We need a steel-string acoustic guitar for players who sing over it at home one night and on a small stage the next. They want the big, loud dreadnought type of body, played on the knee or on a strap, and a plug for the amplifier when the room is large. Plan on 3,000 a year. It has to go in the case we already buy, which is 1,120 mm long, 440 wide and 155 deep inside, and weigh no more than 2.4 kg.

It takes a standard light string set, 0.305 to 1.346 mm, tuned E A D G B E. Count on about 700 N of pull, all day, for years. Keep the scale between 620 and 660 mm, with 14 frets clear of the body and at least 18 in all. At pitch I want 2.0 to 3.0 mm under the low E at the twelfth fret and 1.5 to 2.2 mm under the high E, and it must fret in tune there. The tuning keys must stay where they are left. These guitars live through heated winters and damp summers, so a dealer must be able to correct the neck's bow without taking anything apart, and a repairer must be able to take the neck off without wrecking the body.

For the stage: a normal 6.35 mm plug, volume and tone within reach of a finger, and a 9 V block that lasts at least 400 hours of playing. I don't want a control panel showing on the outside. We have a full guitar shop with saws, CNC routers, presses, bending forms, laser, lathe and spray booth. Outside we can get castings, mouldings, stampings, turned and plated metal, circuit boards and all the usual guitar hardware.

## Design

**What 700 N does to a light box**

The strings pull nut and bridge toward each other with 700 N and never let go. At the bridge they run 12.5 mm above the top, so they try to tip it with 700 × 12.5 = 8.75 N m. In the neck they run 12 to 15 mm above mid-depth, which bends it with 8 N m at the nut and about 10 N m near the heel. The top must carry this and still be light enough to move. Dry winters shrink the plates, and damp summers swell them.

**Scale and body**

I choose a scale of 630.94 mm. With the same strings and tuning, pull grows with the square of the scale, so 660 mm would add 9 %, or 66 N. With 14 frets clear, the nut lies 349.9 mm ahead of the body and the scale ends 281 mm behind its front edge, in the wide lower bout. There are 20 frets; the last is 12 mm short of the soundhole.

The body is 480 mm long, 395 wide, and 100 deep at the neck, growing to 125 at the tail. A body 125 deep throughout would make the heel 25 mm taller for only about a tenth more air.

**Bracing the top**

The top is 2.8 mm spruce, two boards joined with the grain lengthwise. Ladder bracing, with bars straight across, is simpler, but gives almost no stiffness along the strings, which is where the bridge tips. I use two spruce X braces, 8 x 15 mm, crossing 24.5 mm behind the soundhole. They pass 3 mm clear of its edge, run under the bridge's ends and finish in pockets in the linings. They are half-lapped, with a cap over the open lap.

Scallops keep the top lively, but their low point lies right under the bridge's ends. If the tipping moment splits over two legs and two directions, each section takes 2.2 N m. Scalloped down to 8.4 mm, and with no help from the top, it would carry 2,190 / (8 × 8.4² / 6) = 23 N/mm². Spruce carries that for a short time; creep over years is the question. So I leave 12 mm there. With its bevels that section has a modulus of 174 mm³, which brings the stress to 2,190 / 174 = 12.6 N/mm² and makes the brace 2.7 times as stiff.

A 10 x 20 transverse bar stiffens the top between neck and hole. A 2.5 mm maple plate under the bridge takes the string balls, which would chew into spruce. The bridge's 150 x 28 mm foot keeps the mean glue shear at 700 / 4,070 = 0.17 N/mm². Tipping also peels at its rear edge, where bridges lift, so the loading test must watch that joint too.

**The rim, and dry winters**

The back is arched to 4,600 mm radius, about 4 mm of rise, so it can flatten as it shrinks. The top is flat, which is easier to rout and glue but has no such reserve, so it is braced dry, at 6 % moisture.

Sides and back are 2.5 mm mahogany laminate. Solid sides would need bending by heat around a 65 mm radius and could split; three thin veneers take the shape in a heated form. The binding ledge leaves only 1 mm of side to glue a plate to. Linings 5 mm thick make that 6 mm. A slotted strip would do, but five 1 mm veneers come out of the same form and have no gaps.

**A neck that comes off**

A glued dovetail needs hand fitting and steam to release. I use a butt joint with two M6 bolts, 52 and 72 mm below the top's face. At the joint the strings run 10 mm above the top, so the bolts together need 700 × 10.1 / 62 = 114 N. Tightened to 1.2 N m, each gives about 1 kN. They pull on steel cross dowels in the heel, not on wood threads.

A one-piece mahogany neck would need a plank over 94 mm thick for the heel. Gluing on a heel block 40 mm down, over two beech dowels, brings the plank to 49 mm.

**Correcting the bow**

A two-way truss rod, 380 x 6 x 9 mm, lies right under the fingerboard and bows the neck either way. Its adjuster could sit at the head, but the pocket would cut the neck where it is only 15.5 mm deep. I put it at the body end, just behind the neck block. A standard 4 mm key reaches it from the soundhole through a notch in the transverse bar. The channel stops 15 mm short of the nut and leaves 6.4 mm of wood below.

**String height and tuning**

The fingerboard grows from 5.8 to 7.3 mm thick, a rise of 0.2°, so the frets aim 0.6 mm over the bridge. Pressing a string sharpens it, the thick ones most, so the saddle slants: 2.0 mm beyond the scale at the high E and 5.0 at the low E. Without string pull the gaps at fret 12 are 1.5 and 2.1 mm. The pull opens them.

The machines are bought, 18:1. Their worm has a lead angle of 4.8°, below the friction angle of about 8.5° at 0.15, so the string should not turn it back.

**Sound on a stage**

A magnetic pickup in the soundhole hears mainly the strings. A piezo strip under the saddle also hears the top. Its preamp sticks inside the hole's bass edge, where two thumbwheels just reach into the opening. The jack goes through the tail block and carries the strap cap. Its plug switches the battery, which sits in a pouch on the neck block.

**Making 3,000 a year**

- Neck, heel, top, fingerboard and bridge are routed, so their hollows leave room for a cutter; the fret slots are sawn.
- Braces are sawn strips with a routed profile and a flat or arched glue face.
- Bridge pins (18,000 a year) and the preamp case are injection moulded in ABS, with no undercuts. Nut and saddle are compression moulded in melamine.
- Pickguard, rosette and dots are die-cut from thin plastic sheet.
- The binding is ABS strip, bent warm. The strap button is turned brass.
- Tuners, truss rod, fret wire, pickup, jack, potentiometers and fasteners are bought.

**Order of assembly**

1. Glue sides to both blocks, then the linings.
2. Brace top and back, glue them on, bind the edges.
3. Put the cross dowels in the heel, glue it to the neck, lay in the rod, then glue veneer and fingerboard, and press the frets.
4. Sand and varnish with the glue faces masked.
5. Lower the neck into the block's slot, bolt it through the soundhole and glue the board's end down.
6. Glue the bridge, then drill top and plate through its holes so they line up.
7. Fit electrics, tuners, nut and saddle; string it and set the rod.

**Check against the brief**

- Case: met. 1,014.5 x 395 x 140 mm over strap cap, head and pins, in 1,120 x 440 x 155.
- Mass, 2.4 kg: estimated at 2.1 kg, to be weighed.
- Scale and frets: met, 630.94 mm (620 to 660), 14 clear (14), 20 in all (at least 18).
- String set: met. Pin grooves 2 mm wide and post holes of 1.8 mm pass the thickest string, 1.346 mm.
- String height: to be tested. I expect 2.3 to 2.6 mm bass and 1.7 to 1.95 treble at pitch.
- In tune at fret 12: to be tested; the setbacks are drawn for it.
- 700 N for years: to be tested. The scalloped braces under the bridge are the weak spot. Scallops down to 8.4 mm would risk a bellied top for the sound, and years of full pull leave no room for that. So the X braces stay 12 mm tall under the bridge, which nearly halves their stress, at some cost in loudness. You asked for a loud guitar, so that stays open until a prototype is heard; if it is too quiet, the tone bars must be thinned. Whether 12 mm is enough against creep, a long loading test has to settle before the guitar is released.
- Keys stay put: to be tested. The worm locks down to a friction of about 0.08, and grease can come close to that.
- Seasons: to be tested. The flat top is the plate most at risk in dry air.
- Bow correction: met, through the soundhole. The socket lies 45.5 mm from its edge, and a standard 4 mm key is 70 mm long.
- Neck removal: met, as the heel is not glued to the body and its two bolts come out through the soundhole, but the board's glued end must be warmed loose.
- Plug and controls: met, with a 6.35 mm jack, both wheels 1.3 mm into the soundhole and no outside panel.
- Battery, 400 hours: 0.55 Ah at an expected 1 mA or less gives 550 hours; the current is to be measured.
- Strap: met, with a button on the heel and the cap at the tail.

design.py (build123d, millimetres) builds the pieces and their assembly, and ends with product, the parts list, where each made piece names the folder of its shop programs. Its other words: bodies: what moves as one, the first standing still; joins: how the copies of a body hold; joints: a tree, each at 0 in the pose drawn; holds_by: the pair that keeps a setting, or hand, or load; couples: gears, screws, belts and cables; cables: drawn only; order: each copy with the way it comes from, and how far; show: about six seconds of the product at work; stands: false if it is held, hung or bolted down; yearly: how many are made in a year; spec: the ratings, loads, sizes and flows of such a product; tolerances: datums, sizes and fits that matter, by piece. Part 1 of 2:

FILE: design.py
"""Steel-string dreadnought guitar, lying on its back. Wooden pieces start from the top's face at the neck joint; bass is +x, the tail +y."""
from functools import cache
from math import atan, cos, degrees, pi, radians, sin, sqrt, tan

from build123d import *

# Body
CORNERS = [(61, 0, 325), (154, 16, 65), (136, 185, 105), (197, 312, 155), (199, 444, 118), (61, 480, 217)]  # half the plan: x, y, radius
BODY_L = CORNERS[-1][1]
NECK_DEPTH, TAIL_DEPTH = 100, 125
BACK_R = 4600  # arch across the back
TOP_T = 2.8  # two quarter-sawn boards, edge-glued, sanded and braced at 6 % moisture; flat
SIDE_T, BACK_T = 2.5, 2.5  # three veneers each
BIND_T, BIND_H, BIND_R = 1.5, 6, 0.6
LINING_T, LINING_H = 5, 15  # five veneers of 1 mm, glued up in the body's form, instead of a slotted strip
SIDE_GAP = 4  # sides and top binding stop short behind the heel, for bolts and truss rod
BLOCK_W, NECK_BLOCK_T, TAIL_BLOCK_T = 64, 32, 15
HOLE_Y, HOLE_D = 144, 99
ROSETTE_R, ROSETTE_W, ROSETTE_T = 56, 4, 1
GROOVE_W = ROSETTE_W + 0.2
GUARD_T = 0.5
GUARD_EDGE = [(-51, 115), (-66, 116.5), (-80, 123), (-89.5, 138), (-89, 152), (-90.5, 168), (-95, 185), (-103, 202), (-112.5, 218), (-117.5, 234),
              (-110, 251), (-96, 255), (-79, 252), (-61, 246.5), (-43, 244.5), (-28, 246.5)]

# Braces: width, then (place along it, height) at each turn of the profile
X_Y, X_ANGLE, X_W, X_H, LAP_W = 218, 40, 8, 15, 8.2
END_H, SCOOP_R, RIDGE = 3, 60, 0.5  # height of a brace's end; radius of its scallops; ridge as a share of its width
POCKET_PLAY = 0.2  # the main braces run on through the linings, glued into pockets, and end 0.5 from the sides
X_PROFILE = [(-195, END_H), (-160, END_H), (-95, X_H), (45, X_H), (95, 12), (160, 14), (222, END_H), (255, END_H)]
X_ENDS = [(-185.5, -46), (250, -27)]  # place along it, mitre
CROSS_Y, CROSS_W, CROSS_H = 78, 10, 20
CROSS_PROFILE = [(-150, END_H), (-128, END_H), (-70, CROSS_H), (70, CROSS_H), (128, END_H), (150, END_H)]
CROSS_ENDS = [(-144.5, -6), (144.5, 6)]
BAR_W, TONE_H, FINGER_H, TONE_ANGLE = 6, 12, 8, 22
TONE_BARS, FINGERS = [(145, 270), (205, 235)], [(75, 92), (130, 66)]  # place along the X brace's leg, length
BACK_BRACES, BACK_BRACE_W, BACK_BRACE_H = [(100, 142, -6), (190, 138, 13), (285, 180.5, 25), (380, 191.5, -13)], 8, 16  # y, half length, mitre
PATCH_T, CAP_T = 2.5, 1.5
PLATE_Y = (268, 312)

# Neck
SCALE, FRETS, BODY_FRET = 630.94, 20, 14
NUT_Y = -SCALE * (1 - 2 ** (-BODY_FRET / 12))
NUT_W, NUT_T, JOINT_W = 42.9, 6, 55.2
NUT_RISE = 0.3  # of its slots over the frets; they are filed down at set-up
BOARD_END, BOARD_T, BOARD_R, BOARD_EASE = 87, 5.8, 406.4, 0.4  # thickness at the nut
NECK_SET = 0.2  # degrees by which the board's face rises from the nut, so that the frets aim 0.6 over the bridge
FRET_W, FRET_H, TANG_W, TANG_H, FRET_BEVEL = 2, 1.1, 0.65, 1.5, 20
SLOT_W, SLOT_DEPTH = 0.6, 2.9
DOT_D, DOT_HOLE, DOT_T = 6, 6.2, 1.5
DOTS = [(3, 0), (5, 0), (7, 0), (9, 0), (12, -13), (12, 13), (15, 0), (17, 0)]  # fret, x
SHAFT_NUT, SHAFT_HEEL = 15.5, 17.5  # depth of the neck's wood
HEEL_Y, HEEL_R, HEEL_H = -64, 32, NECK_DEPTH - BIND_H
HEEL_STEP, HEEL_ROWS = 20, [(26.8, 19), (27.3, 30), (27.2, 38), (22.5, 32)]  # half width and depth of the round, at each step of angle round the hollow
HEEL_CAP = (15.5, 22)
HEEL_JOINT, PEGS, PEG_D, PEG_L, PEG_HOLE = -40, [(-12, -8), (12, -8)], 6, 25, 6.05  # the heel's foot is a block, glued on over two beech dowels
HEAD_ANGLE, HEAD_L, HEAD_T, VENEER_T, TIP_R = 12, 171, 13.5, 1.5, 3
HEAD_EDGE = [(NUT_W / 2, 0), (NUT_W / 2, -7), (31, -35.5), (35.3, -HEAD_L)]
POSTS = [(19.5, -47), (19, -89.5), (21, -132)]
POST_D, POST_H, POST_HOLE = 6, 11, 8.5  # height over the veneer
WHEEL_TEETH, MODULE, WORM_OFF, WORM_Z = 18, 0.6, 9, -5.6
TUNER_SCREWS, TUNER_PLATE_T, TUNER_PILOT, TUNER_DEPTH = (10, -16.5), 1.2, 1.4, 10
STRAP_PILOT, STRAP_DEPTH = 2.5, 16
BUTTON_BORE, BUTTON_SINK = 3.7, 7.2
BUTTON_EDGE = [(5, 10), (6, 9), (6, 8), (3.5, 5.5), (3.5, 4), (5.5, 1.5), (5.5, 0)]  # radius, height
TRUSS_ROD_L, TRUSS_ROD_W, TRUSS_ROD_H, TRUSS_ROD_BAR, TRUSS_ROD_D = 380, 6, 9, 3, 5  # two-way rod, right under the fingerboard
TRUSS_ROD_BLOCK, TRUSS_ROD_NUT_L, TRUSS_ROD_NUT_D, TRUSS_ROD_KEY = 10, 14, 7, 4  # end blocks, key barrel and socket
ROD_Y = SIDE_T + NECK_BLOCK_T + TRUSS_ROD_NUT_L + 0.5  # the barrel stands out of the neck block, where an ISO 2936 key reaches it from the soundhole
CHANNEL_L, CHANNEL_W, CHANNEL_DEPTH = TRUSS_ROD_L - ROD_Y + 4, TRUSS_ROD_W + 0.2, TRUSS_ROD_H + 0.2  # with room for silicone
ROD_Z, KEY_D = (TRUSS_ROD_H - TRUSS_ROD_BAR) / 2 - CHANNEL_DEPTH, TRUSS_ROD_KEY + 3
BOLTS_Z, BOLT_L, BOLT_HOLE, BOLT_DEPTH = (-52, -72), 55, 7, 21  # M6 neck bolts
WASHER_D, WASHER_T = 18, 1.6  # ISO 7093, with a DIN 127 spring washer as thick that follows the wood; tightened to 1.2 N m
DOWEL_Y, DOWEL_D, DOWEL_L, DOWEL_HOLE = -12, 10, 20, 10.2  # two cross dowels in the heel, lined up by their bolts before it is glued on
DOWEL_DEPTH = DOWEL_L / 2 - BOLTS_Z[-1]

# Bridge and strings
BRIDGE_Y, BRIDGE_L, BRIDGE_W, BRIDGE_H, WING_H = 275, 150, 28, 8.5, 3.5
SADDLE_L, SADDLE_T, SADDLE_TOP, SETBACK, SADDLE_SLANT, SADDLE_TILT = 73, 3.2, 12.5, 3.5, 3.2, 1.4
SADDLE_FLOOR, SADDLE_PLAY, PICKUP_T, LEAD_D, LEAD_X = 2.5, 0.05, 1, 3, 33  # the saddle is lapped to this sliding fit at set-up
PIN_Y, PIN_PITCH, NUT_PITCH = 295, 10.8, 7
PIN_D, PIN_L, PIN_TAPER = 5.4, 23, 3  # standard 3 degree bridge pins
PIN_DRILL, PIN_HOLE = 4.8, 5  # top and plate stay blank until the bridge is glued on, and are drilled and reamed through its holes
FLUTE_W, FLUTE_FLOOR = 2, 0.4  # the pin's groove takes the twisted end of a bass string
RAMP_W, RAMP_ANGLE, RAMP_FLOOR = 1.5, 30, 6  # each string rises from its pin hole in a round-bottomed ramp
GAUGES = [0.305, 0.406, 0.61, 0.813, 1.067, 1.346]  # treble to bass; the last four are wound on steel cores and drawn plain

# Electrics
CASE_L, CASE_W, CASE_H, CASE_WALL = 39, 42, 10, 1.5
PCB_L, PCB_W, PCB_T, PCB_R, PCB_HOLE = 36, 38, 1.6, 1.5, 2.5
PCB_SCREWS, WHEELS, WHEEL_D = [(13, -14), (13, 14), (-8, 0)], [(-14.5, -9), (-14.5, 9)], 16
WIRE_PADS, WIRE_PITCH = {"pickup": (4, 16), "battery": (4, -16), "jack": (15, 0)}, 3.6
JACK_Z, JACK_D, JACK_HOLE = -62, 12, 12.3  # endpin jack for a 6.35 mm plug

LOW, HIGH = (Align.CENTER, Align.CENTER, Align.MIN), (Align.CENTER, Align.CENTER, Align.MAX)
UP, DOWN, TAILWARD = [0, 0, 1], [0, 0, -1], [0, 1, 0]
TAPER = degrees(atan((TAIL_DEPTH - NECK_DEPTH) / BODY_L))
BACK = Pos(0, 0, -NECK_DEPTH) * Rot(-TAPER, 0, 0)
BLOCK_FOOT = Plane(BACK).offset(BACK_T + 0.1)
LINING_EDGE = Plane(BACK).offset(BACK_T + LINING_H + 3)
HEAD = Pos(0, NUT_Y - NUT_T, 0) * Rot(HEAD_ANGLE, 0, 0)
SADDLE = Pos(0, NUT_Y + SCALE + SETBACK, 0) * Rot(0, 0, SADDLE_SLANT)
LEAD = (SADDLE * Pos(LEAD_X, 0)).position
CROSS = Pos(0, CROSS_Y, -TOP_T)
LEGS = {side: Pos(0, X_Y, -TOP_T) * Rot(0, 0, 90 - side * (90 - X_ANGLE)) for side in (1, -1)}  # x runs down the leg on that side
STRAP = Plane((-21.9, -18, -32), z_dir=(-0.91, -0.32, -0.27))
PIN_X = [(k - 2.5) * PIN_PITCH for k in range(6)]
NUT_X = [(k - 2.5) * NUT_PITCH for k in range(6)]
RAMPS = [Pos(x, PIN_Y - PIN_D / 2, RAMP_FLOOR) * Rot(90 - RAMP_ANGLE, 0, 0) * Pos(0, RAMP_W / 2, -0.5) for x in PIN_X]  # z runs up the ramp
TUNERS = [(-x, y) for x, y in POSTS] + POSTS[::-1]  # treble to bass


def fret_y(n):
    return NUT_Y + SCALE * (1 - 2 ** (-n / 12))


def half_width(y):
    return (JOINT_W + (NUT_W - JOINT_W) * y / NUT_Y) / 2


def camber(x, radius=BOARD_R):
    """How far fingerboard, frets and saddle fall away at x."""
    return radius - sqrt(radius ** 2 - x * x)


def board_top(y):
    return BOARD_T + (y - NUT_Y) * tan(radians(NECK_SET))


def dot_place(fret, x):
    y = (fret_y(fret - 1) + fret_y(fret)) / 2
    return Pos(x, y, board_top(y) - camber(x) - DOT_T)


# ---------------------------------------------------------------- body
@cache
def plan(inset=0):
    with BuildSketch() as sketch:
        Polygon(*[(x, y) for x, y, _ in CORNERS], *[(-x, y) for x, y, _ in CORNERS[::-1]], align=None)
        for x, y, radius in CORNERS:
            fillet([v for v in sketch.vertices() if abs(abs(v.X) - x) + abs(v.Y - y) < 0.01], radius)
        if inset:
            offset(amount=-inset)
    return sketch.sketch


@cache
def below_back(rise):
    """All that lies under the back's arch, raised by rise."""
    sag = BACK_R - sqrt((BACK_R - rise) ** 2 - 220 ** 2)
    with BuildPart() as room:
        with BuildSketch(Plane(BACK * Plane.XZ.offset(30).location)):
            with BuildLine():
                ThreePointArc((-220, sag), (0, rise), (220, sag))
                Polyline((220, sag), (220, -60), (-220, -60), (-220, sag))
            make_face()
        extrude(amount=-BODY_L - 60)
    return room.part


def band(inset, thick, top, height):
    """A hoop that follows the plan."""
    with BuildPart() as hoop:
        with BuildSketch(Plane.XY.offset(top)):
            add(plan(inset))
            add(plan(inset + thick), mode=Mode.SUBTRACT)
        extrude(amount=-height)
    return hoop.part


def one_side(side, gap):
    """Keeps what lies on that side, from gap beyond the centre line."""
    return {"bisect_by": Plane.YZ.offset(side * gap), "keep": Keep.TOP if side > 0 else Keep.BOTTOM}


def on_rim(near, z):
    """The place inside the rim next to a point, with x along the rim."""
    line = plan(SIDE_T).wire()
    point = line.closest_points(Vertex(near.X, near.Y, 0))[0]
    return Plane((point.X, point.Y, z), x_dir=line.tangent_at(point), z_dir=(0, 0, 1)).location


def make_side(side):
    """It runs from top to back, flush with its linings; both plates are glued on the two, centred by their braces' ends."""
    with BuildPart() as rib:
        add(band(0, SIDE_T, -TOP_T, TAIL_DEPTH))
        split(**one_side(side, 0))
        add(below_back(BACK_T), mode=Mode.SUBTRACT)
        add(band(-1, BIND_T + 1, 0, BIND_H), mode=Mode.SUBTRACT)  # ledges for the binding, cut before the box is closed
        add(band(-1, BIND_T + 1, 0, 2 * TAIL_DEPTH) & below_back(BIND_H), mode=Mode.SUBTRACT)
        Box(2 * SIDE_GAP, 20, 3 * TAIL_DEPTH, mode=Mode.SUBTRACT)
        with Locations(Location((0, BODY_L, JACK_Z), (90, 0, 0))):
            Cylinder(JACK_HOLE / 2, 20, mode=Mode.SUBTRACT)
    return rib.part


def make_top_binding(radius=BIND_R):
    """One strip round the body; its corner is scraped to the radius once it is cemented on."""
    with BuildPart() as binding:
        add(band(0, BIND_T, 0, BIND_H))
        if radius:
            fillet(binding.faces().sort_by(Axis.Z)[-1].outer_wire().edges(), radius)
        Box(2 * SIDE_GAP, 20, 4 * BIND_H, mode=Mode.SUBTRACT)
    return binding.part


def make_back_binding(radius=BIND_R):
    with BuildPart() as binding:
        add(band(0, BIND_T, 0, TAIL_DEPTH + 10))
        add(below_back(BIND_H), mode=Mode.INTERSECT)
        add(below_back(0), mode=Mode.SUBTRACT)
        if radius:
            fillet(binding.faces(Select.LAST).filter_by(lambda face: len(face.wires()) == 2).sort_by(Axis.Z)[0].outer_wire().edges(), radius)
        Box(0.1, 20, 3 * TAIL_DEPTH, mode=Mode.SUBTRACT)  # its ends meet under the heel
    return binding.part


def top_pockets():
    """Place and width of each brace that ends in the top linings."""
    return [(LEGS[1], X_W + POCKET_PLAY), (LEGS[-1], X_W + POCKET_PLAY), (CROSS, CROSS_W + POCKET_PLAY)]


def back_pockets():
    return [(BACK * Pos(0, y, BACK_T + brace_end(half)), BACK_BRACE_W + POCKET_PLAY) for y, half, _ in BACK_BRACES]


def make_top_lining(side):
    with BuildPart() as lining:
        add(band(SIDE_T, LINING_T, -TOP_T, LINING_H))
        split(**one_side(side, BLOCK_W / 2))
        for place, width in top_pockets():
            with Locations(place):
                Box(2 * BODY_L, width, 2 * END_H, mode=Mode.SUBTRACT)
    return lining.part


def make_back_lining(side):
    with BuildPart() as lining:
        add(band(SIDE_T, LINING_T, 0, TAIL_DEPTH + 10))
        split(**one_side(side, BLOCK_W / 2))
        split(bisect_by=LINING_EDGE, keep=Keep.BOTTOM)
        add(below_back(BACK_T), mode=Mode.SUBTRACT)
        for place, width in back_pockets():
            with Locations(place):
                Box(2 * BODY_L, width, LINING_H, align=HIGH, mode=Mode.SUBTRACT)
    return lining.part


def make_top():
    with BuildPart() as top:
        extrude(plan(BIND_T), -TOP_T)
        with BuildSketch(Plane.XY.offset(-ROSETTE_T)), Locations((0, HOLE_Y)):
            Circle(ROSETTE_R + GROOVE_W / 2)
            Circle(ROSETTE_R - GROOVE_W / 2, mode=Mode.SUBTRACT)
        extrude(amount=ROSETTE_T, mode=Mode.SUBTRACT)
        with Locations((0, HOLE_Y)):
            Hole(HOLE_D / 2)
        with Locations(*[(x, PIN_Y) for x in PIN_X]):
            Hole(PIN_HOLE / 2)
        with Locations(LEAD):
            Hole(LEAD_D / 2)
        with BuildSketch():  # the truss rod's end drops in here, under the fingerboard
            SlotCenterToCenter(2 * ROD_Y, 2 * SIDE_GAP, rotation=90)
        extrude(amount=-TOP_T, mode=Mode.SUBTRACT)
    return top.part


def make_back():
    with BuildPart() as back:
        extrude(plan(BIND_T), -TAIL_DEPTH - 10)
        add(below_back(BACK_T), mode=Mode.INTERSECT)
        add(below_back(0), mode=Mode.SUBTRACT)
    return back.part


def end_block(y, thick):
    with BuildPart() as block:
        with Locations((0, y + thick / 2, -TOP_T)):
            Box(BLOCK_W, thick, TAIL_DEPTH, align=HIGH)
        split(bisect_by=BLOCK_FOOT)
    return block.part


def make_neck_block():
    with BuildPart() as block:
        add(end_block(SIDE_T, NECK_BLOCK_T))
        with BuildSketch(Plane.XZ):
            Rectangle(CHANNEL_W, 2 * CHANNEL_DEPTH)  # seats the truss rod's end block, which also centres the neck
            with Locations(*[(0, z) for z in BOLTS_Z]):
                Circle(BOLT_HOLE / 2)
        extrude(amount=-2 * NECK_BLOCK_T, mode=Mode.SUBTRACT)
    return block.part


def make_tail_block():
    with BuildPart() as block:
        add(end_block(BODY_L - SIDE_T - TAIL_BLOCK_T, TAIL_BLOCK_T))
        with Locations(Location((0, BODY_L, JACK_Z), (90, 0, 0))):
            Cylinder(JACK_HOLE / 2, 4 * TAIL_BLOCK_T, mode=Mode.SUBTRACT)
    return block.part


def strip_section(width, height):
    """A brace's sawn strip, glue face at 0: square below, bevelled to a ridge."""
    half = [(width / 2, 0), (width / 2, 0.6 * height), (RIDGE * width / 2, height)]
    return half + [(-u, v) for u, v in half[::-1]]


def brace(width, profile, arch=0):
    """Along x, standing on its glue face, which is flat or has the radius arch."""
    start, end = profile[0][0], profile[-1][0]
    rise = arch and arch - sqrt(arch ** 2 - end ** 2)
    with BuildPart() as bar:
        with BuildSketch(Plane.YZ.offset(start)):
            Polygon(*strip_section(width, max(h for _, h in profile)), align=None)
        extrude(amount=end - start)
        with BuildSketch(Plane.XZ):
            with BuildLine():
                FilletPolyline(*profile, radius=SCOOP_R)
                Line(profile[0], (start, rise))
                Line(profile[-1], (end, rise))
                ThreePointArc((start, rise), (0, 0), (end, rise)) if arch else Line((start, 0), (end, 0))
            make_face()
        extrude(amount=width, both=True, mode=Mode.INTERSECT)
    return bar.part


def mitred(bar, ends):
    """A brace whose ends are sawn to the slant of the sides."""
    for x, mitre in ends:
        bar = bar.split(Plane((x, 0, 0), z_dir=(-x, x * tan(radians(mitre)), 0)))
    return bar


def x_ends(side):
    return [(x, side * mitre) for x, mitre in X_ENDS]


def make_x_brace(side):
    with BuildPart() as bar:
        add(mitred(brace(X_W, X_PROFILE), x_ends(side)))
        with Locations(Location((0, 0, X_H / 2), (0, 0, side * (2 * X_ANGLE - 90)))):  # half lap, open toward the top on the treble leg
            Box(LAP_W, 3 * X_W, X_H, align=LOW if side > 0 else HIGH, mode=Mode.SUBTRACT)
    return bar.part


def key_notch():
    """The key's way through the transverse bar, seen along the truss rod."""
    return SlotCenterToCenter(2 * (-ROD_Z - TOP_T), KEY_D, rotation=90, mode=Mode.PRIVATE)


def make_cross_bar():
    with BuildPart() as bar:
        add(mitred(brace(CROSS_W, CROSS_PROFILE), CROSS_ENDS))
        with BuildSketch(Plane.XZ):
            add(key_notch())
        extrude(amount=CROSS_W, both=True, mode=Mode.SUBTRACT)
    return bar.part


def make_tone_bar(n):
    length = TONE_BARS[n][1]
    return brace(BAR_W, [(0, END_H), (0.2 * length, TONE_H), (0.45 * length, 7), (0.7 * length, TONE_H), (length, END_H)])


def make_finger_brace(n):
    length = FINGERS[n][1]
    return brace(BAR_W, [(0, FINGER_H), (0.35 * length, FINGER_H), (length, END_H)])


def brace_end(half):
    """Height of a back brace's end over the middle of its glue face."""
    return half ** 2 / (2 * BACK_R) + END_H + 1


def back_bar(n):
    """A back brace before its ends are sawn."""
    _, half, mitre = BACK_BRACES[n]
    end = [(half - 60, BACK_BRACE_H), (half - 18, brace_end(half)), (half + 5, brace_end(half))]
    return brace(BACK_BRACE_W, [(-x, h) for x, h in end[::-1]] + end, BACK_R - BACK_T), [(-half, -mitre), (half, mitre)]


def make_back_brace(n):
    return mitred(*back_bar(n))


def patch(corners, thick=PATCH_T):
    with BuildPart() as flat:
        with BuildSketch():
            Polygon(*corners, align=None)
        extrude(amount=thick)
    return flat.part


def both_sides(half):
    return half + [(-x, y) for x, y in half[::-1]]


def beside_x(y):
    """How far the X braces' inner faces lie from the centre line at y."""
    return (abs(y - X_Y) - (X_W / 2 + 0.1) / cos(radians(X_ANGLE))) / tan(radians(X_ANGLE))


def make_bridge_plate():
    front, rear = PLATE_Y
    with BuildPart() as plate:
        add(patch(both_sides([(beside_x(front), front), (beside_x(PIN_Y), PIN_Y), (72, rear)])))
        with Locations(*[(x, PIN_Y) for x in PIN_X]):
            Hole(PIN_HOLE / 2)
        with Locations(LEAD):
            Hole(LEAD_D / 2)
    return plate.part


def make_graft():
    """One on each side of the truss rod's barrel, across the line of the fingerboard's edge."""
    return patch([(SIDE_GAP + 1, 40), (80, 40), (100, 66), (SIDE_GAP + 1, 66)])


def make_hole_brace():
    y = CROSS_Y + CROSS_W / 2 + 0.1
    return patch([(beside_x(168), y), (beside_x(143), y), (beside_x(143), 143), (beside_x(168), 168)])


def make_hole_cleat():
    return patch(both_sides([(beside_x(y), y) for y in (195, 207)]))


def make_x_cap():
    return patch(both_sides([(18, -3), (18, 3)]), CAP_T)


def make_rosette():
    with BuildPart() as ring:
        Cylinder(ROSETTE_R + ROSETTE_W / 2, ROSETTE_T, align=LOW)
        Hole(ROSETTE_R - ROSETTE_W / 2)
    return ring.part


def make_pickguard():
    with BuildPart() as guard:
        with BuildSketch():
            with BuildLine():
                Spline(*GUARD_EDGE)
                ThreePointArc(GUARD_EDGE[-1], (-20.5, 218), (-22, 196))
                Polyline((-22, 196), (-30, HOLE_Y), GUARD_EDGE[0])
            make_face()
            with Locations((0, HOLE_Y)):
                Circle(ROSETTE_R + ROSETTE_W / 2 + 0.5, mode=Mode.SUBTRACT)
        extrude(amount=GUARD_T)
    return guard.part


# ---------------------------------------------------------------- neck
@cache
def head_plan():
    with BuildSketch() as sketch:
        Polygon(*both_sides(HEAD_EDGE[::-1]), align=None)
        fillet(sketch.vertices().filter_by_position(Axis.Y, -HEAD_L + 1, -1), 25)
        fillet(sketch.vertices().group_by(Axis.Y)[0], TIP_R)
    return sketch.sketch

def neck_section(place, half, depth, round_x, round_z):
    """A section across the neck, hanging from its flat face; both lower corners are quarter ellipses."""
    x, z = half - round_x, round_z - depth
    with BuildSketch(Plane(place * Plane.XZ.location)) as section:
        with BuildLine():
            Polyline((half, z), (half, 0), (-half, 0), (-half, z))
            Bezier((-half, z), (-half, -depth), (-x, -depth), weights=[1, sqrt(0.5), 1])
            Line((-x, -depth), (x, -depth))
            Bezier((x, -depth), (half, -depth), (half, z), weights=[1, sqrt(0.5), 1])
        make_face()
    return section.sketch.face()


def shaft_section(y, depth):
    return neck_section(Pos(0, y, 0), max(half_width(y), NUT_W / 2), depth, half_width(y) - 1, depth - 2)

def head_section(y, share):
    """share: 1 is as round as the shaft, 0 as flat as the head."""
    half = head_plan().intersect(Edge.make_line((0, y), (50, y)))[0].length
    return neck_section(HEAD * Pos(0, y, 0) * Rot(-HEAD_ANGLE * share, 0, 0), half, HEAD_T + share ** 4, 1.5 + (half - 2.5) * share, 1.5 + (HEAD_T - 3) * share)


def heel_section(angle, run, half, round_z):
    """The sections fan round the hollow of the heel, and reach on past the joint."""
    hollow = Pos(0, HEEL_Y, -SHAFT_HEEL - HEEL_R) * Rot(-angle, 0, 0)
    return neck_section(hollow * Pos(0, run, HEEL_R + 60), half, 60, half - 1, round_z)


@cache
def neck_body():
    at_nut = shaft_section(NUT_Y - NUT_T, SHAFT_NUT)
    throat = [head_section(-6 * k, (1 + cos(pi * k / 7)) / 2) for k in range(1, 8)]
    heel = [heel_section(HEEL_STEP * k, 0, *row) for k, row in enumerate([(half_width(HEEL_Y), SHAFT_HEEL - 2), *HEEL_ROWS])]
    with BuildPart() as neck:
        loft(heel)
        loft([heel[-1], heel_section(HEEL_STEP * len(HEEL_ROWS), 58, *HEEL_CAP)])
        Box(100, 200, HEEL_H, align=(Align.CENTER, Align.MAX, Align.MAX), mode=Mode.INTERSECT)
        loft([shaft_section(HEEL_Y, SHAFT_HEEL), shaft_section(NUT_Y, SHAFT_NUT), at_nut], ruled=True)
        loft([at_nut, *throat])
        loft([throat[-1], neck_section(HEAD * Pos(0, -HEAD_L, 0), HEAD_EDGE[-1][0], HEAD_T, 1.5, 1.5)])
        with BuildSketch(Plane(HEAD)):  # the head's rounded corners
            with Locations((0, -HEAD_L)):
                Rectangle(100, 2 * TIP_R - 0.5)
            add(head_plan(), mode=Mode.SUBTRACT)
        extrude(amount=2 * HEAD_T, both=True, mode=Mode.SUBTRACT)
        with Locations(*[(x, y, HEEL_JOINT) for x, y in PEGS]):
            Cylinder(PEG_HOLE / 2, PEG_L + 2, mode=Mode.SUBTRACT)
    return neck.part


def make_neck():
    with BuildPart() as neck:
        add(neck_body())
        with Locations((0, 0, HEEL_JOINT)):
            Box(100, 100, HEEL_H, align=HIGH, mode=Mode.SUBTRACT)
        with BuildSketch():  # truss rod channel
            SlotOverall(2 * CHANNEL_L, CHANNEL_W, rotation=90)
        extrude(amount=-CHANNEL_DEPTH, mode=Mode.SUBTRACT)
        with Locations(*[HEAD * Pos(x, y, 0) for x, y in TUNERS]):
            Hole(POST_HOLE / 2, 2 * HEAD_T)
        with Locations(*[HEAD * Pos(x, y + v, -HEAD_T) for x, y in TUNERS for v in TUNER_SCREWS]):
            Hole(TUNER_PILOT / 2, TUNER_DEPTH)
        with Locations(STRAP.location):
            Hole(STRAP_PILOT / 2, STRAP_DEPTH)
    return neck.part


def make_heel():
    with BuildPart() as heel:
        add(neck_body())
        with Locations((0, 0, HEEL_JOINT)):
            Box(100, 100, HEEL_H, align=HIGH, mode=Mode.INTERSECT)
        with Locations(*[Location((0, 0, z), (90, 0, 0)) for z in BOLTS_Z]):
            Hole(BOLT_HOLE / 2, BOLT_DEPTH)
        with Locations((0, DOWEL_Y)):
            Hole(DOWEL_HOLE / 2, DOWEL_DEPTH)
    return heel.part


def make_veneer():
    with BuildPart() as veneer:
        extrude(head_plan(), VENEER_T)
        with Locations(*TUNERS):
            Hole(POST_HOLE / 2)
    return veneer.part


def make_fingerboard():
    with BuildPart() as board:
        add(patch(both_sides([(half_width(y), y) for y in (NUT_Y, BOARD_END)]), 2 * BOARD_T))
        with Locations(Location((0, NUT_Y, BOARD_T), (NECK_SET, 0, 0)) * Location((0, 0, -BOARD_R), (90, 0, 0))):
            Cylinder(BOARD_R, 2 * SCALE, mode=Mode.INTERSECT)
        chamfer(board.edges().sort_by(SortBy.LENGTH)[-4:].sort_by(Axis.Z)[-2:], BOARD_EASE)
        with Locations(*[(0, y, board_top(y)) for y in map(fret_y, range(1, FRETS + 1))]):
            Box(2 * JOINT_W, SLOT_W, 2 * SLOT_DEPTH, mode=Mode.SUBTRACT)
        with Locations(*[dot_place(*dot) for dot in DOTS]):
            Cylinder(DOT_HOLE / 2, BOARD_T, align=LOW, mode=Mode.SUBTRACT)
    return board.part


def make_dot():
    with BuildPart() as dot:
        Cylinder(DOT_D / 2, DOT_T, align=LOW)
    return dot.part


def nut_floor(x):
    return BOARD_T + FRET_H + NUT_RISE - camber(x)


def make_nut():
    top, centre = nut_floor(0) + 0.6, Axis((0, 0, BOARD_T - BOARD_R), (0, 1, 0))
    with BuildPart() as nut:
        with BuildSketch():
            Rectangle(NUT_W, NUT_T, align=(Align.CENTER, Align.MAX))
        extrude(amount=top + 1, taper=0.6)
        with BuildSketch(Plane.YZ, mode=Mode.PRIVATE) as crown:
            Polygon((1, -3), (1, top), (-NUT_T - 0.3, top - 0.7), (-NUT_T - 0.3, -3), align=None)
            fillet(crown.vertices().group_by(Axis.X)[0].sort_by(Axis.Y)[-1], 3.5)
        revolve(crown.sketch.rotate(centre, -5), centre, 10, mode=Mode.INTERSECT)
        with BuildSketch(Plane.XZ):  # its ends are rounded over
            RectangleRounded(NUT_W + 0.4, 2 * top + 0.4, 3.5)
        extrude(amount=2 * NUT_T, both=True, mode=Mode.INTERSECT)
        for x, gauge in zip(NUT_X, GAUGES):  # the slots fall toward the head
            with BuildSketch(Plane(Pos(x, 0, nut_floor(x)) * Rot(90 + HEAD_ANGLE * 0.75, 0, 0))):
                Polygon(*both_sides([(gauge / 3, 0), (gauge / 3 + 0.9, 2)]), align=None)
            extrude(amount=NUT_T + 1, both=True, mode=Mode.SUBTRACT)
    return nut.part


def make_strap_button():
    top = BUTTON_EDGE[0][1]
    with BuildPart() as button:
        with BuildSketch(Plane.XZ):
            Polygon((0, 0), *BUTTON_EDGE[::-1], (0, top), align=None)
        revolve(axis=Axis.Z)
        with Locations((0, 0, top)):
            CounterSinkHole(BUTTON_BORE / 2, BUTTON_SINK / 2, counter_sink_angle=90)
    return button.part


def ring(outer, bore, height):
    with BuildPart() as washer:
        Cylinder(outer / 2, height, align=LOW)
        Hole(bore / 2)
    return washer.part


def make_felt():
    return ring(12, 4, 1)


# ---------------------------------------------------------------- bridge
def bridge_body():
    with BuildPart() as bridge:
        with BuildSketch(Plane.XZ.offset(-BRIDGE_Y)):
            with BuildLine():
                Polyline((-BRIDGE_L / 2, WING_H), (-BRIDGE_L / 2, 0), (BRIDGE_L / 2, 0), (BRIDGE_L / 2, WING_H))
                for side in (1, -1):
                    wing = Line((side * BRIDGE_L / 2, WING_H), (side * 60, WING_H))
                    TangentArc(wing @ 1, (side * 41, BRIDGE_H - 1), tangent=wing % 1)
                ThreePointArc((-41, BRIDGE_H - 1), (0, BRIDGE_H), (41, BRIDGE_H - 1))
            make_face()
        extrude(amount=-BRIDGE_W)
        with BuildSketch(Plane.YZ) as edges:  # front and back edges of the crown are rounded
            with Locations((BRIDGE_Y, 0)):
                Rectangle(BRIDGE_W, BRIDGE_H + 0.2, align=Align.MIN)
            fillet(edges.vertices().group_by(Axis.Y)[-1], 3.5)
        extrude(amount=BRIDGE_L, both=True, mode=Mode.INTERSECT)
    return bridge.part


def pin_radius(depth):
    """Of a pin's seat, so far under the bridge's crown."""
    return PIN_D / 2 - depth * tan(radians(PIN_TAPER / 2))


def make_bridge():
    with BuildPart() as bridge:
        add(bridge_body())
        with BuildSketch(Plane(SADDLE).offset(SADDLE_FLOOR)):
            SlotOverall(SADDLE_L + SADDLE_PLAY, SADDLE_T + SADDLE_PLAY)
        extrude(amount=BRIDGE_H, mode=Mode.SUBTRACT)
        with BuildSketch(*RAMPS), Locations((0, 1)):
            SlotCenterToCenter(2, RAMP_W, rotation=90)
        extrude(amount=BRIDGE_H, mode=Mode.SUBTRACT)
        with Locations(*[(x, PIN_Y) for x in PIN_X]):
            Cone(pin_radius(BRIDGE_H), pin_radius(0), BRIDGE_H, align=LOW, mode=Mode.SUBTRACT)
        with Locations(LEAD):
            Hole(LEAD_D / 2)
    return bridge.part


def make_saddle():
    floor = SADDLE_FLOOR + PICKUP_T
    centre = Axis((0, 0, SADDLE_TOP - BOARD_R), (0, 1, 0))
    with BuildPart() as saddle:
        with BuildSketch(Plane.XY.offset(floor)):
            SlotOverall(SADDLE_L, SADDLE_T)
        extrude(amount=SADDLE_TOP)
        with BuildSketch(Plane.YZ, mode=Mode.PRIVATE) as crown:
            SlotOverall(2 * SADDLE_TOP, SADDLE_T + 0.4, rotation=90)
        add(Rot(0, -SADDLE_TILT, 0) * revolve(crown.sketch.rotate(centre, -7), centre, 14, mode=Mode.PRIVATE), mode=Mode.INTERSECT)
        with BuildSketch(Plane.XZ):  # its ends are rounded over
            RectangleRounded(SADDLE_L + 0.2, 2 * SADDLE_TOP + 0.2, 5, rotation=SADDLE_TILT)
        extrude(amount=SADDLE_T, both=True, mode=Mode.INTERSECT)
    return saddle.part


def make_pin():
    """Its collar sits on z = 0; the string's groove faces -y."""
    wedged = 0.03
    with BuildPart() as pin:
        with BuildSketch(Plane.XZ):
            with BuildLine():
                Polyline((0, 6), (0, -PIN_L), (pin_radius(PIN_L) + wedged, -PIN_L), (pin_radius(0) + wedged, 0), (3.2, 0), (3.2, 0.8), (2.6, 1.2))
                ThreePointArc((2.6, 1.2), (3.6, 3.6), (2, 5.6))
                TangentArc((0, 6), (2, 5.6), tangent=(1, 0))
            make_face()
        revolve(axis=Axis.Z)
        with Locations((0, -FLUTE_FLOOR, 0)):
            Box(FLUTE_W, PIN_D, 30, align=(Align.CENTER, Align.MAX, Align.MAX), mode=Mode.SUBTRACT)
        split(bisect_by=Plane((0, 0, -PIN_L), z_dir=(0, 1, 1)))  # the ball slides off this bevel, up against the plate
    return pin.part


# ---------------------------------------------------------------- preamp
def case_block():
    with BuildPart() as block:
        with BuildSketch(Plane.XY.offset(CASE_H)):
            RectangleRounded(CASE_L + 1, CASE_W + 1, 3)
        extrude(amount=-CASE_H, taper=3)
    return block.part


def make_preamp_case():
    seat = CASE_H - PCB_T
    with BuildPart() as case:
        add(case_block())
        with BuildSketch(Plane.XY.offset(CASE_H)):
            RectangleRounded(CASE_L + 1 - 2 * CASE_WALL, CASE_W + 1 - 2 * CASE_WALL, 3 - CASE_WALL)
        extrude(amount=CASE_WALL - CASE_H, taper=3, mode=Mode.SUBTRACT)
        with BuildSketch(Plane.YZ.offset(-CASE_L / 2)) as window:  # for the thumbwheels
            Polygon(*both_sides([(18, 3), (18.5, CASE_H + 1)]), align=None)
            fillet(window.vertices().group_by(Axis.Y)[0], 1)
        extrude(amount=3, both=True, mode=Mode.SUBTRACT)
        with BuildSketch(Plane.XY.offset(CASE_WALL)), Locations(*PCB_SCREWS):
            Circle(2.4)
        extrude(amount=seat - CASE_WALL, taper=1)
        fillet(case.edges().filter_by_position(Axis.Z, CASE_WALL - 0.01, CASE_WALL + 0.01), CASE_WALL / 3)
        with Locations(*[(x, y, seat) for x, y in PCB_SCREWS]):
            Hole(0.875, 6)
    return case.part


def make_preamp_board():
    with BuildPart() as board:
        with BuildSketch():
            RectangleRounded(PCB_L, PCB_W, PCB_R)
        extrude(amount=PCB_T)
        with Locations(*PCB_SCREWS):
            Hole(PCB_HOLE / 2)
    return board.part


# ---------------------------------------------------------------- bought parts
def fret_length(n):
    """Under the crown."""
    return round(2 * half_width(fret_y(n)) - 2 * TANG_H * tan(radians(FRET_BEVEL)), 1)


def make_fret(n):
    half, centre = fret_length(n) / 2, Axis((0, 0, -BOARD_R), (0, 1, 0))
    with BuildPart() as fret:
        with BuildSketch(Plane.YZ, mode=Mode.PRIVATE) as wire:
            with BuildLine():
                ThreePointArc((-FRET_W / 2, 0), (0, FRET_H), (FRET_W / 2, 0))
                Polyline(*both_sides([(FRET_W / 2, 0), (TANG_W / 2, 0), (TANG_W / 2, -TANG_H)]))  # the tang's barbs are left off
            make_face()
        revolve(wire.sketch.rotate(centre, -6), centre, 12)
        for side in (1, -1):
            lean = radians(FRET_BEVEL) - half / BOARD_R
            split(bisect_by=Plane((side * half, 0, -camber(half)), z_dir=(-side * cos(lean), 0, -sin(lean))))
    return fret.part


def make_tuner_base():
    """Open-geared machine: the head's rear face is z = 0, the post stands at the origin."""
    with BuildPart() as base:
        with BuildSketch(), Locations((0, sum(TUNER_SCREWS) / 2)):
            RectangleRounded(16, TUNER_SCREWS[0] - TUNER_SCREWS[1] + 8, 7)
        extrude(amount=-TUNER_PLATE_T)
        for x in (-8, 6.5):  # lugs
            with BuildSketch(Plane.YZ.offset(x)), Locations((-WORM_OFF, WORM_Z)):
                Circle(3.8)
                Rectangle(7.6, -WORM_Z, align=(Align.CENTER, Align.MIN))
                Circle(1.8, mode=Mode.SUBTRACT)
            extrude(amount=1.5)
        Hole(2.55)
        with Locations(*[Location((0, y, -TUNER_PLATE_T), (180, 0, 0)) for y in TUNER_SCREWS]):
            CounterSinkHole(1.1, 2.05, counter_sink_angle=90)
    return base.part


def post_flats(play):
    with BuildSketch(Plane.XY.offset(-TUNER_PLATE_T - 0.1)) as flats:
        Circle(2.5 + play)
        Rectangle(3.6 + 2 * play, 6, mode=Mode.INTERSECT)
    return flats.sketch


def make_tuner_post():
    top = HEAD_T + VENEER_T + POST_H
    with BuildPart() as post:
        with BuildSketch(Plane.XZ):
            with BuildLine():
                Polyline((POST_D / 2, top - 7.5), (POST_D / 2, 0.1), (2.5, 0.1), (2.5, -TUNER_PLATE_T - 0.1), (0, -TUNER_PLATE_T - 0.1), (0, top))
                TangentArc((0, top), (POST_D / 2, top - 1.5), tangent=(1, 0))
                ThreePointArc((POST_D / 2, top - 1.5), (POST_D / 2 - 0.6, top - 4.5), (POST_D / 2, top - 7.5))
            make_face()
        revolve(axis=Axis.Z)
        extrude(post_flats(0), WORM_Z - 1.8 + TUNER_PLATE_T + 0.1)
        with Locations((0, 0, WORM_Z - 1.8)):  # the wheel screw's head
            Cylinder(3.3, 1.6, align=HIGH)
        with Locations((0, 0, WORM_Z - 3.4)):
            Box(0.8, 8, 1.6, mode=Mode.SUBTRACT)
        with Locations(Location((0, 0, top - 3.5), (90, 0, 0))):
            Cylinder(0.9, 2 * POST_D, mode=Mode.SUBTRACT)
    return post.part


def make_tuner_wheel():
    pitch_r, face = MODULE * WHEEL_TEETH / 2, 3.6
    twist = degrees(face * MODULE / (2 * (WORM_OFF - pitch_r)) / pitch_r)
    with BuildPart() as wheel:
        with BuildSketch(Plane.XY.offset(WORM_Z - face / 2), mode=Mode.PRIVATE) as teeth:
            Circle(pitch_r - 1.25 * MODULE)
            with PolarLocations(pitch_r, WHEEL_TEETH, start_angle=-90 - twist / 2):
                Polygon((-1, -0.48), (-0.3, -0.48), (0, -0.42), (MODULE, -0.15), (MODULE, 0.15), (0, 0.42), (-0.3, 0.48), (-1, 0.48), align=None)
        add(Solid.extrude_linear_with_rotation(teeth.sketch.face(), (0, 0, 0), (0, 0, face), twist))
        with Locations((0, 0, -TUNER_PLATE_T - 0.1)):
            Cylinder(4, 3, align=HIGH)
        extrude(post_flats(0.01), -10, mode=Mode.SUBTRACT)
    return wheel.part


def make_tuner_worm():
    """Along x about its own middle; the button goes on +x."""
    lead, pitch_r = pi * MODULE, WORM_OFF - MODULE * WHEEL_TEETH / 2
    with BuildPart() as worm:
        Cylinder(pitch_r + MODULE, 12.8)
        with BuildSketch(Plane.XZ, mode=Mode.PRIVATE) as groove:
            Polygon((pitch_r - 0.75, -0.25), (pitch_r + 0.8, -0.81), (pitch_r + 0.8, 0.81), (pitch_r - 0.75, 0.25), align=None)
        turn = sweep(groove.sketch, Helix(lead, lead, pitch_r, mode=Mode.PRIVATE), is_frenet=True, mode=Mode.PRIVATE)
        for k in range(-3, 3):
            add(Pos(0, 0, k * lead) * Rot(0, 0, 90) * turn, mode=Mode.SUBTRACT)
        with Locations((0, 0, -8.5)):
            Cylinder(1.75, 35, align=LOW)
    return Rot(0, 90, 0) * worm.part


def make_tuner_button():
    with BuildPart() as button:
        with BuildSketch(), Locations((25, 0)):
            RectangleRounded(14, 19.5, 6.9)
        extrude(amount=4, both=True)
        with BuildSketch(Plane.YZ) as lens:
            Polygon((0, 3.7), (-10, 1.5), (-10, -1.5), (0, -3.7), (10, -1.5), (10, 1.5), align=None)
            fillet(lens.vertices().filter_by_position(Axis.X, -1, 1), 8)
        extrude(amount=40, mode=Mode.INTERSECT)
        fillet([e for e in button.edges() if abs(e.center().Z) > 1 and e.geom_type != GeomType.LINE], 1)
        with Locations(Rot(0, 90, 0)):
            Cylinder(1.75, 26.5, align=LOW, mode=Mode.SUBTRACT)
    return button.part


def make_bushing():
    with BuildPart() as bushing:
        Cylinder(5.75, 1, align=LOW)
        fillet(bushing.edges().sort_by(Axis.Z)[-1], 0.8)
        Cylinder(4.2, 2, align=LOW)
        fillet(bushing.edges().sort_by(Axis.Z)[-1], 0.7)
        Cylinder(POST_HOLE / 2 + 0.02, 8, align=HIGH)
        Hole(POST_D / 2 + 0.05)
    return bushing.part


def make_truss_rod_bar():
    axis = (TRUSS_ROD_H - TRUSS_ROD_BAR) / 2  # the rod's height
    start = TRUSS_ROD_NUT_L + 0.3
    with BuildPart() as bar:
        with Locations((start, 0, TRUSS_ROD_H - TRUSS_ROD_BAR)):
            Box(TRUSS_ROD_L - start, TRUSS_ROD_W, TRUSS_ROD_BAR, align=(Align.MIN, Align.CENTER, Align.MIN))
        with Locations((start + TRUSS_ROD_BLOCK / 2, 0, TRUSS_ROD_H / 2), (TRUSS_ROD_L - TRUSS_ROD_BLOCK / 2, 0, TRUSS_ROD_H / 2)):
            Box(TRUSS_ROD_BLOCK, TRUSS_ROD_W, TRUSS_ROD_H)  # end blocks, welded on, threaded right and left
        with Locations(Location((TRUSS_ROD_L / 2, 0, axis), (0, 90, 0))):
            Cylinder(TRUSS_ROD_D / 2 + 0.03, TRUSS_ROD_L - 4, mode=Mode.SUBTRACT)
    return bar.part


def make_truss_rod_rod():
    with BuildPart() as rod:
        with BuildSketch(Plane.YZ):
            Circle(TRUSS_ROD_NUT_D / 2)
        extrude(amount=TRUSS_ROD_NUT_L)
        chamfer(rod.edges(), 0.4)
        with BuildSketch(Plane.YZ):
            RegularPolygon(TRUSS_ROD_KEY / 2, 6, major_radius=False)
        extrude(amount=TRUSS_ROD_NUT_L - 6, mode=Mode.SUBTRACT)  # key socket
        with Locations(Location((TRUSS_ROD_NUT_L - 1, 0, 0), (0, 90, 0))):
            Cylinder(TRUSS_ROD_D / 2, TRUSS_ROD_L - TRUSS_ROD_NUT_L - 2, align=(Align.CENTER, Align.CENTER, Align.MIN))
    return rod.part.moved(Location((0, 0, (TRUSS_ROD_H - TRUSS_ROD_BAR) / 2)))


def make_cross_dowel():
    """The slotted end is z = 0; the thread runs along x."""
    with BuildPart() as barrel:
        Cylinder(DOWEL_D / 2, DOWEL_L, align=HIGH)
        chamfer(barrel.edges().filter_by(GeomType.CIRCLE), 0.5)
        with Locations(Location((0, 0, -DOWEL_L / 2), (0, 90, 0))):
            Cylinder(3, 2 * DOWEL_D, mode=Mode.SUBTRACT)
        Box(2 * DOWEL_D, 1.5, 3, mode=Mode.SUBTRACT)
    return barrel.part


def make_peg():
    with BuildPart() as peg:  # its flutes are left off
        Cylinder(PEG_D / 2, PEG_L)
        chamfer(peg.edges().filter_by(GeomType.CIRCLE), 0.8)
    return peg.part


def make_spring_washer():
    with BuildPart() as washer:
        add(ring(11.8, 6.8, WASHER_T))
        with Locations(Location((5.9, 0, WASHER_T / 2), (30, 0, 0))):
            Box(5.9, 0.4, 4 * WASHER_T, mode=Mode.SUBTRACT)
    return washer.part


def make_bolt():
    with BuildPart() as bolt:
        Cylinder(5, 6, align=LOW)
        Cylinder(3, BOLT_L, align=HIGH)
        with BuildSketch(Plane.XY.offset(6)):
            RegularPolygon(2.5, 6, major_radius=False)
        extrude(amount=-3.3, mode=Mode.SUBTRACT)
    return bolt.part


def screw(d, length, pan=False):
    with BuildPart() as body:
        Cylinder(0.95 * d, 0.8 * d, align=LOW) if pan else Cone(d / 2, d, d / 2, align=HIGH)
        Cylinder(d / 2, length - d, align=HIGH)
        with Locations((0, 0, -length)):
            Cone(0.1, d / 2, d, align=LOW)
        with Locations(*[Location((0, 0, 0.8 * d * pan), (0, 0, a)) for a in (0, 90)]):
            Box(d, d / 4, 0.7 * d, mode=Mode.SUBTRACT)
    return body.part


def make_ball():
    with BuildPart() as ball:
        Cylinder(2, 3, rotation=(0, 90, 0))
        fillet(ball.edges().filter_by(GeomType.CIRCLE), 0.5)
        Cylinder(1, 3, rotation=(0, 90, 0), mode=Mode.SUBTRACT)
    return ball.part


def make_pickup():
    with BuildPart() as strip:
        with BuildSketch():
            SlotOverall(SADDLE_L - 1, 2.8)
        extrude(amount=PICKUP_T)
    return strip.part


def make_pot():
    with BuildPart() as pot:
        with Locations((1.5, 0)):
            Box(10, 9, 2, align=LOW)
        Cylinder(1.5, 4.2, align=LOW)
    return pot.part


def make_thumbwheel():
    with BuildPart() as wheel:
        with BuildSketch(Plane.XY.offset(2.1)):
            Circle(WHEEL_D / 2)
            Circle(1.55, mode=Mode.SUBTRACT)
            with PolarLocations(WHEEL_D / 2, 24):
                Circle(0.5, mode=Mode.SUBTRACT)
        extrude(amount=2.4)
    return wheel.part

def make_jack():
    """The tail's outer face is z = 0; the plug comes from +z."""
    with BuildPart() as jack:
        with Locations((0, 0, -0.5)):
            Cylinder(JACK_D / 2, 42, align=HIGH)
        Cylinder(4.75, 22)
        with Locations((0, 0, 11)):
            Hole(3.2, 31)
        with Locations(*[(x, 0, -42.5) for x in (-WIRE_PITCH, 0, WIRE_PITCH)]):  # tip, ring and sleeve tags
            Box(0.5, 2.5, 6, align=HIGH)
    return jack.part

def jack_nut(bore, flats, washer):
    with BuildPart() as nut:
        Cylinder(washer / 2, 0.8, align=LOW)
        with BuildSketch():
            RegularPolygon(flats / 2, 6, major_radius=False)
        extrude(amount=3)
        Hole(bore / 2)
    return nut.part


def make_jack_cap():
    with BuildPart() as cap:
        Cylinder(6, 8, align=LOW)
        with Locations((0, 0, 5.5)):
            Cylinder(8, 2.5, align=LOW)
        fillet(cap.edges().sort_by(Axis.Z)[-1], 1.2)
        Hole(4.75)
    return cap.part


def make_battery():
    with BuildPart() as battery:
        Box(26.5, 17.5, 46.2, align=LOW)
        fillet(battery.edges().filter_by(Axis.Z), 2.2)
        with Locations((-6.35, 0, 46.2), (6.35, 0, 46.2)):
            Cylinder(2.9, 2.3, align=LOW)
    return battery.part


def make_battery_clip():
    with BuildPart() as clip:
        with BuildSketch(Plane.XY.offset(46.2)):
            RectangleRounded(26, 13, 4)
        extrude(amount=5.5)
        add(make_battery(), mode=Mode.SUBTRACT)
    return clip.part


def make_pouch():
    with BuildPart() as pouch:
        with BuildSketch(Plane.XY.offset(-1)):
            RectangleRounded(28.5, 19.5, 3.2)
        extrude(amount=42)
        with BuildSketch():
            RectangleRounded(26.5, 17.5, 2.2)
        extrude(amount=42, mode=Mode.SUBTRACT)
    return pouch.part


def make_cable_clip():
    with BuildPart() as clip:
        Box(14, 14, 1.5, align=LOW)
        with Locations((0, 0, 1.5)):
            Box(7, 6, 4.5, align=LOW)
        with Locations(Location((0, 0, 3.1), (0, 90, 0))):
            Cylinder(1.55, 8, mode=Mode.SUBTRACT)
        with Locations((0, 0, 4)):
            Box(8, 2, 3, align=LOW, mode=Mode.SUBTRACT)
    return clip.part


# ---------------------------------------------------------------- places
BODY = Pos(0, 0, TAIL_DEPTH)
HANG = Rot(180, 0, 0)  # a brace hangs under the top
UNDER = BODY * Pos(0, 0, -TOP_T - PATCH_T)
UNDER_BOTH = [UNDER, UNDER * Pos(0, 0, PATCH_T) * Rot(0, 180, 0)]  # bass, treble
MACHINES = [BODY * HEAD * Pos(x, y, -HEAD_T) for x, y in TUNERS]
KEYS = [machine * Pos(0, -WORM_OFF, WORM_Z) * Rot(0, 180 * (x < 0), 0) for machine, (x, _) in zip(MACHINES, TUNERS)]
ROD = BODY * Pos(0, ROD_Y, -CHANNEL_DEPTH) * Rot(0, 0, -90)
BOLTS = [BODY * Location((0, SIDE_T + NECK_BLOCK_T, z), (-90, 0, 0)) for z in BOLTS_Z]
BUTTON = BODY * STRAP.location
PINS = [BODY * Pos(x, PIN_Y, BRIDGE_H + 0.3) for x in PIN_X]
BALLS = [UNDER * Pos(x, PIN_Y - 4.1, -2) for x in PIN_X]
CASE = UNDER * Pos(0, HOLE_Y, 0) * Rot(0, 0, -20) * Pos(HOLE_D / 2 + 1 + CASE_L / 2, 0, 0) * HANG
PCB = CASE * Pos(0, 0, CASE_H) * HANG
POTS = [PCB * Pos(x, y, PCB_T) for x, y in WHEELS]
JACK = BODY * Location((0, BODY_L, JACK_Z), (-90, 0, 0))
BATTERY = BODY * Pos(-21, SIDE_T + NECK_BLOCK_T + 9.75, -28) * Rot(0, 90, 0)  # between truss rod and bolts; the pouch opens upward in playing
CLIPS = [BODY * on_rim(Vector(near), -45) * Rot(-90, 0, 0) for near in ((163, 248), (98, 468))]
CLIPS += [UNDER * Pos(58, 53) * HANG, UNDER * Pos(46, 285) * Rot(0, 0, 90) * HANG]  # for the leads of battery and pickup


def tone_bar_place(n):
    slant = 180 - X_ANGLE - TONE_ANGLE
    return BODY * LEGS[-1] * Pos(TONE_BARS[n][0], -X_W / 2 + BAR_W / 2 * cos(radians(slant)) - 0.05) * Rot(0, 0, -slant) * HANG


def finger_places(n):
    return [BODY * LEGS[side] * Pos(FINGERS[n][0], -side * X_W / 2) * Rot(0, 0, -side * 90) * HANG for side in (1, -1)]


def fret_place(n):
    return BODY * Pos(0, fret_y(n), board_top(fret_y(n)))


def copies(part, places):
    return [place * part for place in places]


if __name__ == "__main__":
    assembly = Compound(children=[
        BODY * make_neck_block(),  # Neck block
        BODY * make_tail_block(),  # Tail block
        BODY * make_side(1),  # Bass side
        BODY * make_side(-1),  # Treble side
        BODY * make_top_lining(1),  # Bass top lining
        BODY * make_top_lining(-1),  # Treble top lining
        BODY * make_back_lining(1),  # Bass back lining
        BODY * make_back_lining(-1),  # Treble back lining
        BODY * make_back(),  # Back
        BODY * BACK * Pos(0, BACK_BRACES[0][0], BACK_T) * make_back_brace(0),  # Back brace 1
        BODY * BACK * Pos(0, BACK_BRACES[1][0], BACK_T) * make_back_brace(1),  # Back brace 2
        BODY * BACK * Pos(0, BACK_BRACES[2][0], BACK_T) * make_back_brace(2),  # Back brace 3
        BODY * BACK * Pos(0, BACK_BRACES[3][0], BACK_T) * make_back_brace(3),  # Back brace 4
        BODY * make_top(),  # Top
        BODY * Pos(0, HOLE_Y, -ROSETTE_T) * make_rosette(),  # Rosette
        BODY * LEGS[1] * HANG * make_x_brace(1),  # Bass X brace
        BODY * LEGS[-1] * HANG * make_x_brace(-1),  # Treble X brace
        BODY * LEGS[1] * HANG * Pos(0, 0, X_H) * make_x_cap(),  # X cap
        BODY * CROSS * HANG * make_cross_bar(),  # Transverse bar
        tone_bar_place(0) * make_tone_bar(0),  # Long tone bar
        tone_bar_place(1) * make_tone_bar(1),  # Short tone bar
        *copies(make_finger_brace(0), finger_places(0)),  # Long finger brace
        *copies(make_finger_brace(1), finger_places(1)),  # Short finger brace
        UNDER * make_bridge_plate(),  # Bridge plate
        *copies(make_graft(), UNDER_BOTH),  # Graft
        *copies(make_hole_brace(), UNDER_BOTH),  # Soundhole brace
        UNDER * make_hole_cleat(),  # Soundhole cleat
        BODY * make_top_binding(),  # Top binding
        BODY * make_back_binding(),  # Back binding
        BODY * make_pickguard(),  # Pickguard
        BODY * make_neck(),  # Neck
        BODY * make_heel(),  # Heel
        *copies(make_peg(), [BODY * Pos(x, y, HEEL_JOINT) for x, y in PEGS]),  # Heel dowel
        BODY * HEAD * make_veneer(),  # Head veneer
        ROD * make_truss_rod_bar(),  # Truss rod bar
        ROD * make_truss_rod_rod(),  # Truss rod
        BODY * make_fingerboard(),  # Fingerboard
        *copies(make_dot(), [BODY * dot_place(*dot) for dot in DOTS]),  # Dot
        fret_place(1) * make_fret(1),  # Fret 1
        fret_place(2) * make_fret(2),  # Fret 2
        fret_place(3) * make_fret(3),  # Fret 3
        fret_place(4) * make_fret(4),  # Fret 4
        fret_place(5) * make_fret(5),  # Fret 5
        fret_place(6) * make_fret(6),  # Fret 6
        fret_place(7) * make_fret(7),  # Fret 7
        fret_place(8) * make_fret(8),  # Fret 8
        fret_place(9) * make_fret(9),  # Fret 9
        fret_place(10) * make_fret(10),  # Fret 10
        fret_place(11) * make_fret(11),  # Fret 11
        fret_place(12) * make_fret(12),  # Fret 12
        fret_place(13) * make_fret(13),  # Fret 13
        fret_place(14) * make_fret(14),  # Fret 14
        fret_place(15) * make_fret(15),  # Fret 15
        fret_place(16) * make_fret(16),  # Fret 16
        fret_place(17) * make_fret(17),  # Fret 17
        fret_place(18) * make_fret(18),  # Fret 18
        fret_place(19) * make_fret(19),  # Fret 19
        fret_place(20) * make_fret(20),  # Fret 20
        BODY * Pos(0, NUT_Y, 0) * make_nut(),  # Nut
        *copies(make_cross_dowel(), [BODY * Pos(0, DOWEL_Y, z + DOWEL_L / 2) * Rot(0, 0, 90) for z in BOLTS_Z]),  # Cross dowel
        *copies(ring(WASHER_D, 6.4, WASHER_T), BOLTS),  # Neck washer
        *copies(make_spring_washer(), [bolt * Pos(0, 0, WASHER_T) for bolt in BOLTS]),  # Spring washer
        *copies(make_bolt(), [bolt * Pos(0, 0, 2 * WASHER_T) for bolt in BOLTS]),  # Neck bolt
        BUTTON * make_felt(),  # Felt washer
        BUTTON * Pos(0, 0, 1) * make_strap_button(),  # Strap button
        BUTTON * Pos(0, 0, 10.9) * screw(3.5, 25),  # Button screw
        *copies(make_bushing(), [machine * Pos(0, 0, HEAD_T + VENEER_T) for machine in MACHINES]),  # Bushing
        *copies(make_tuner_base(), MACHINES),  # Tuner base
        *copies(make_tuner_post(), MACHINES),  # Tuner post
        *copies(make_tuner_wheel(), MACHINES),  # Tuner wheel
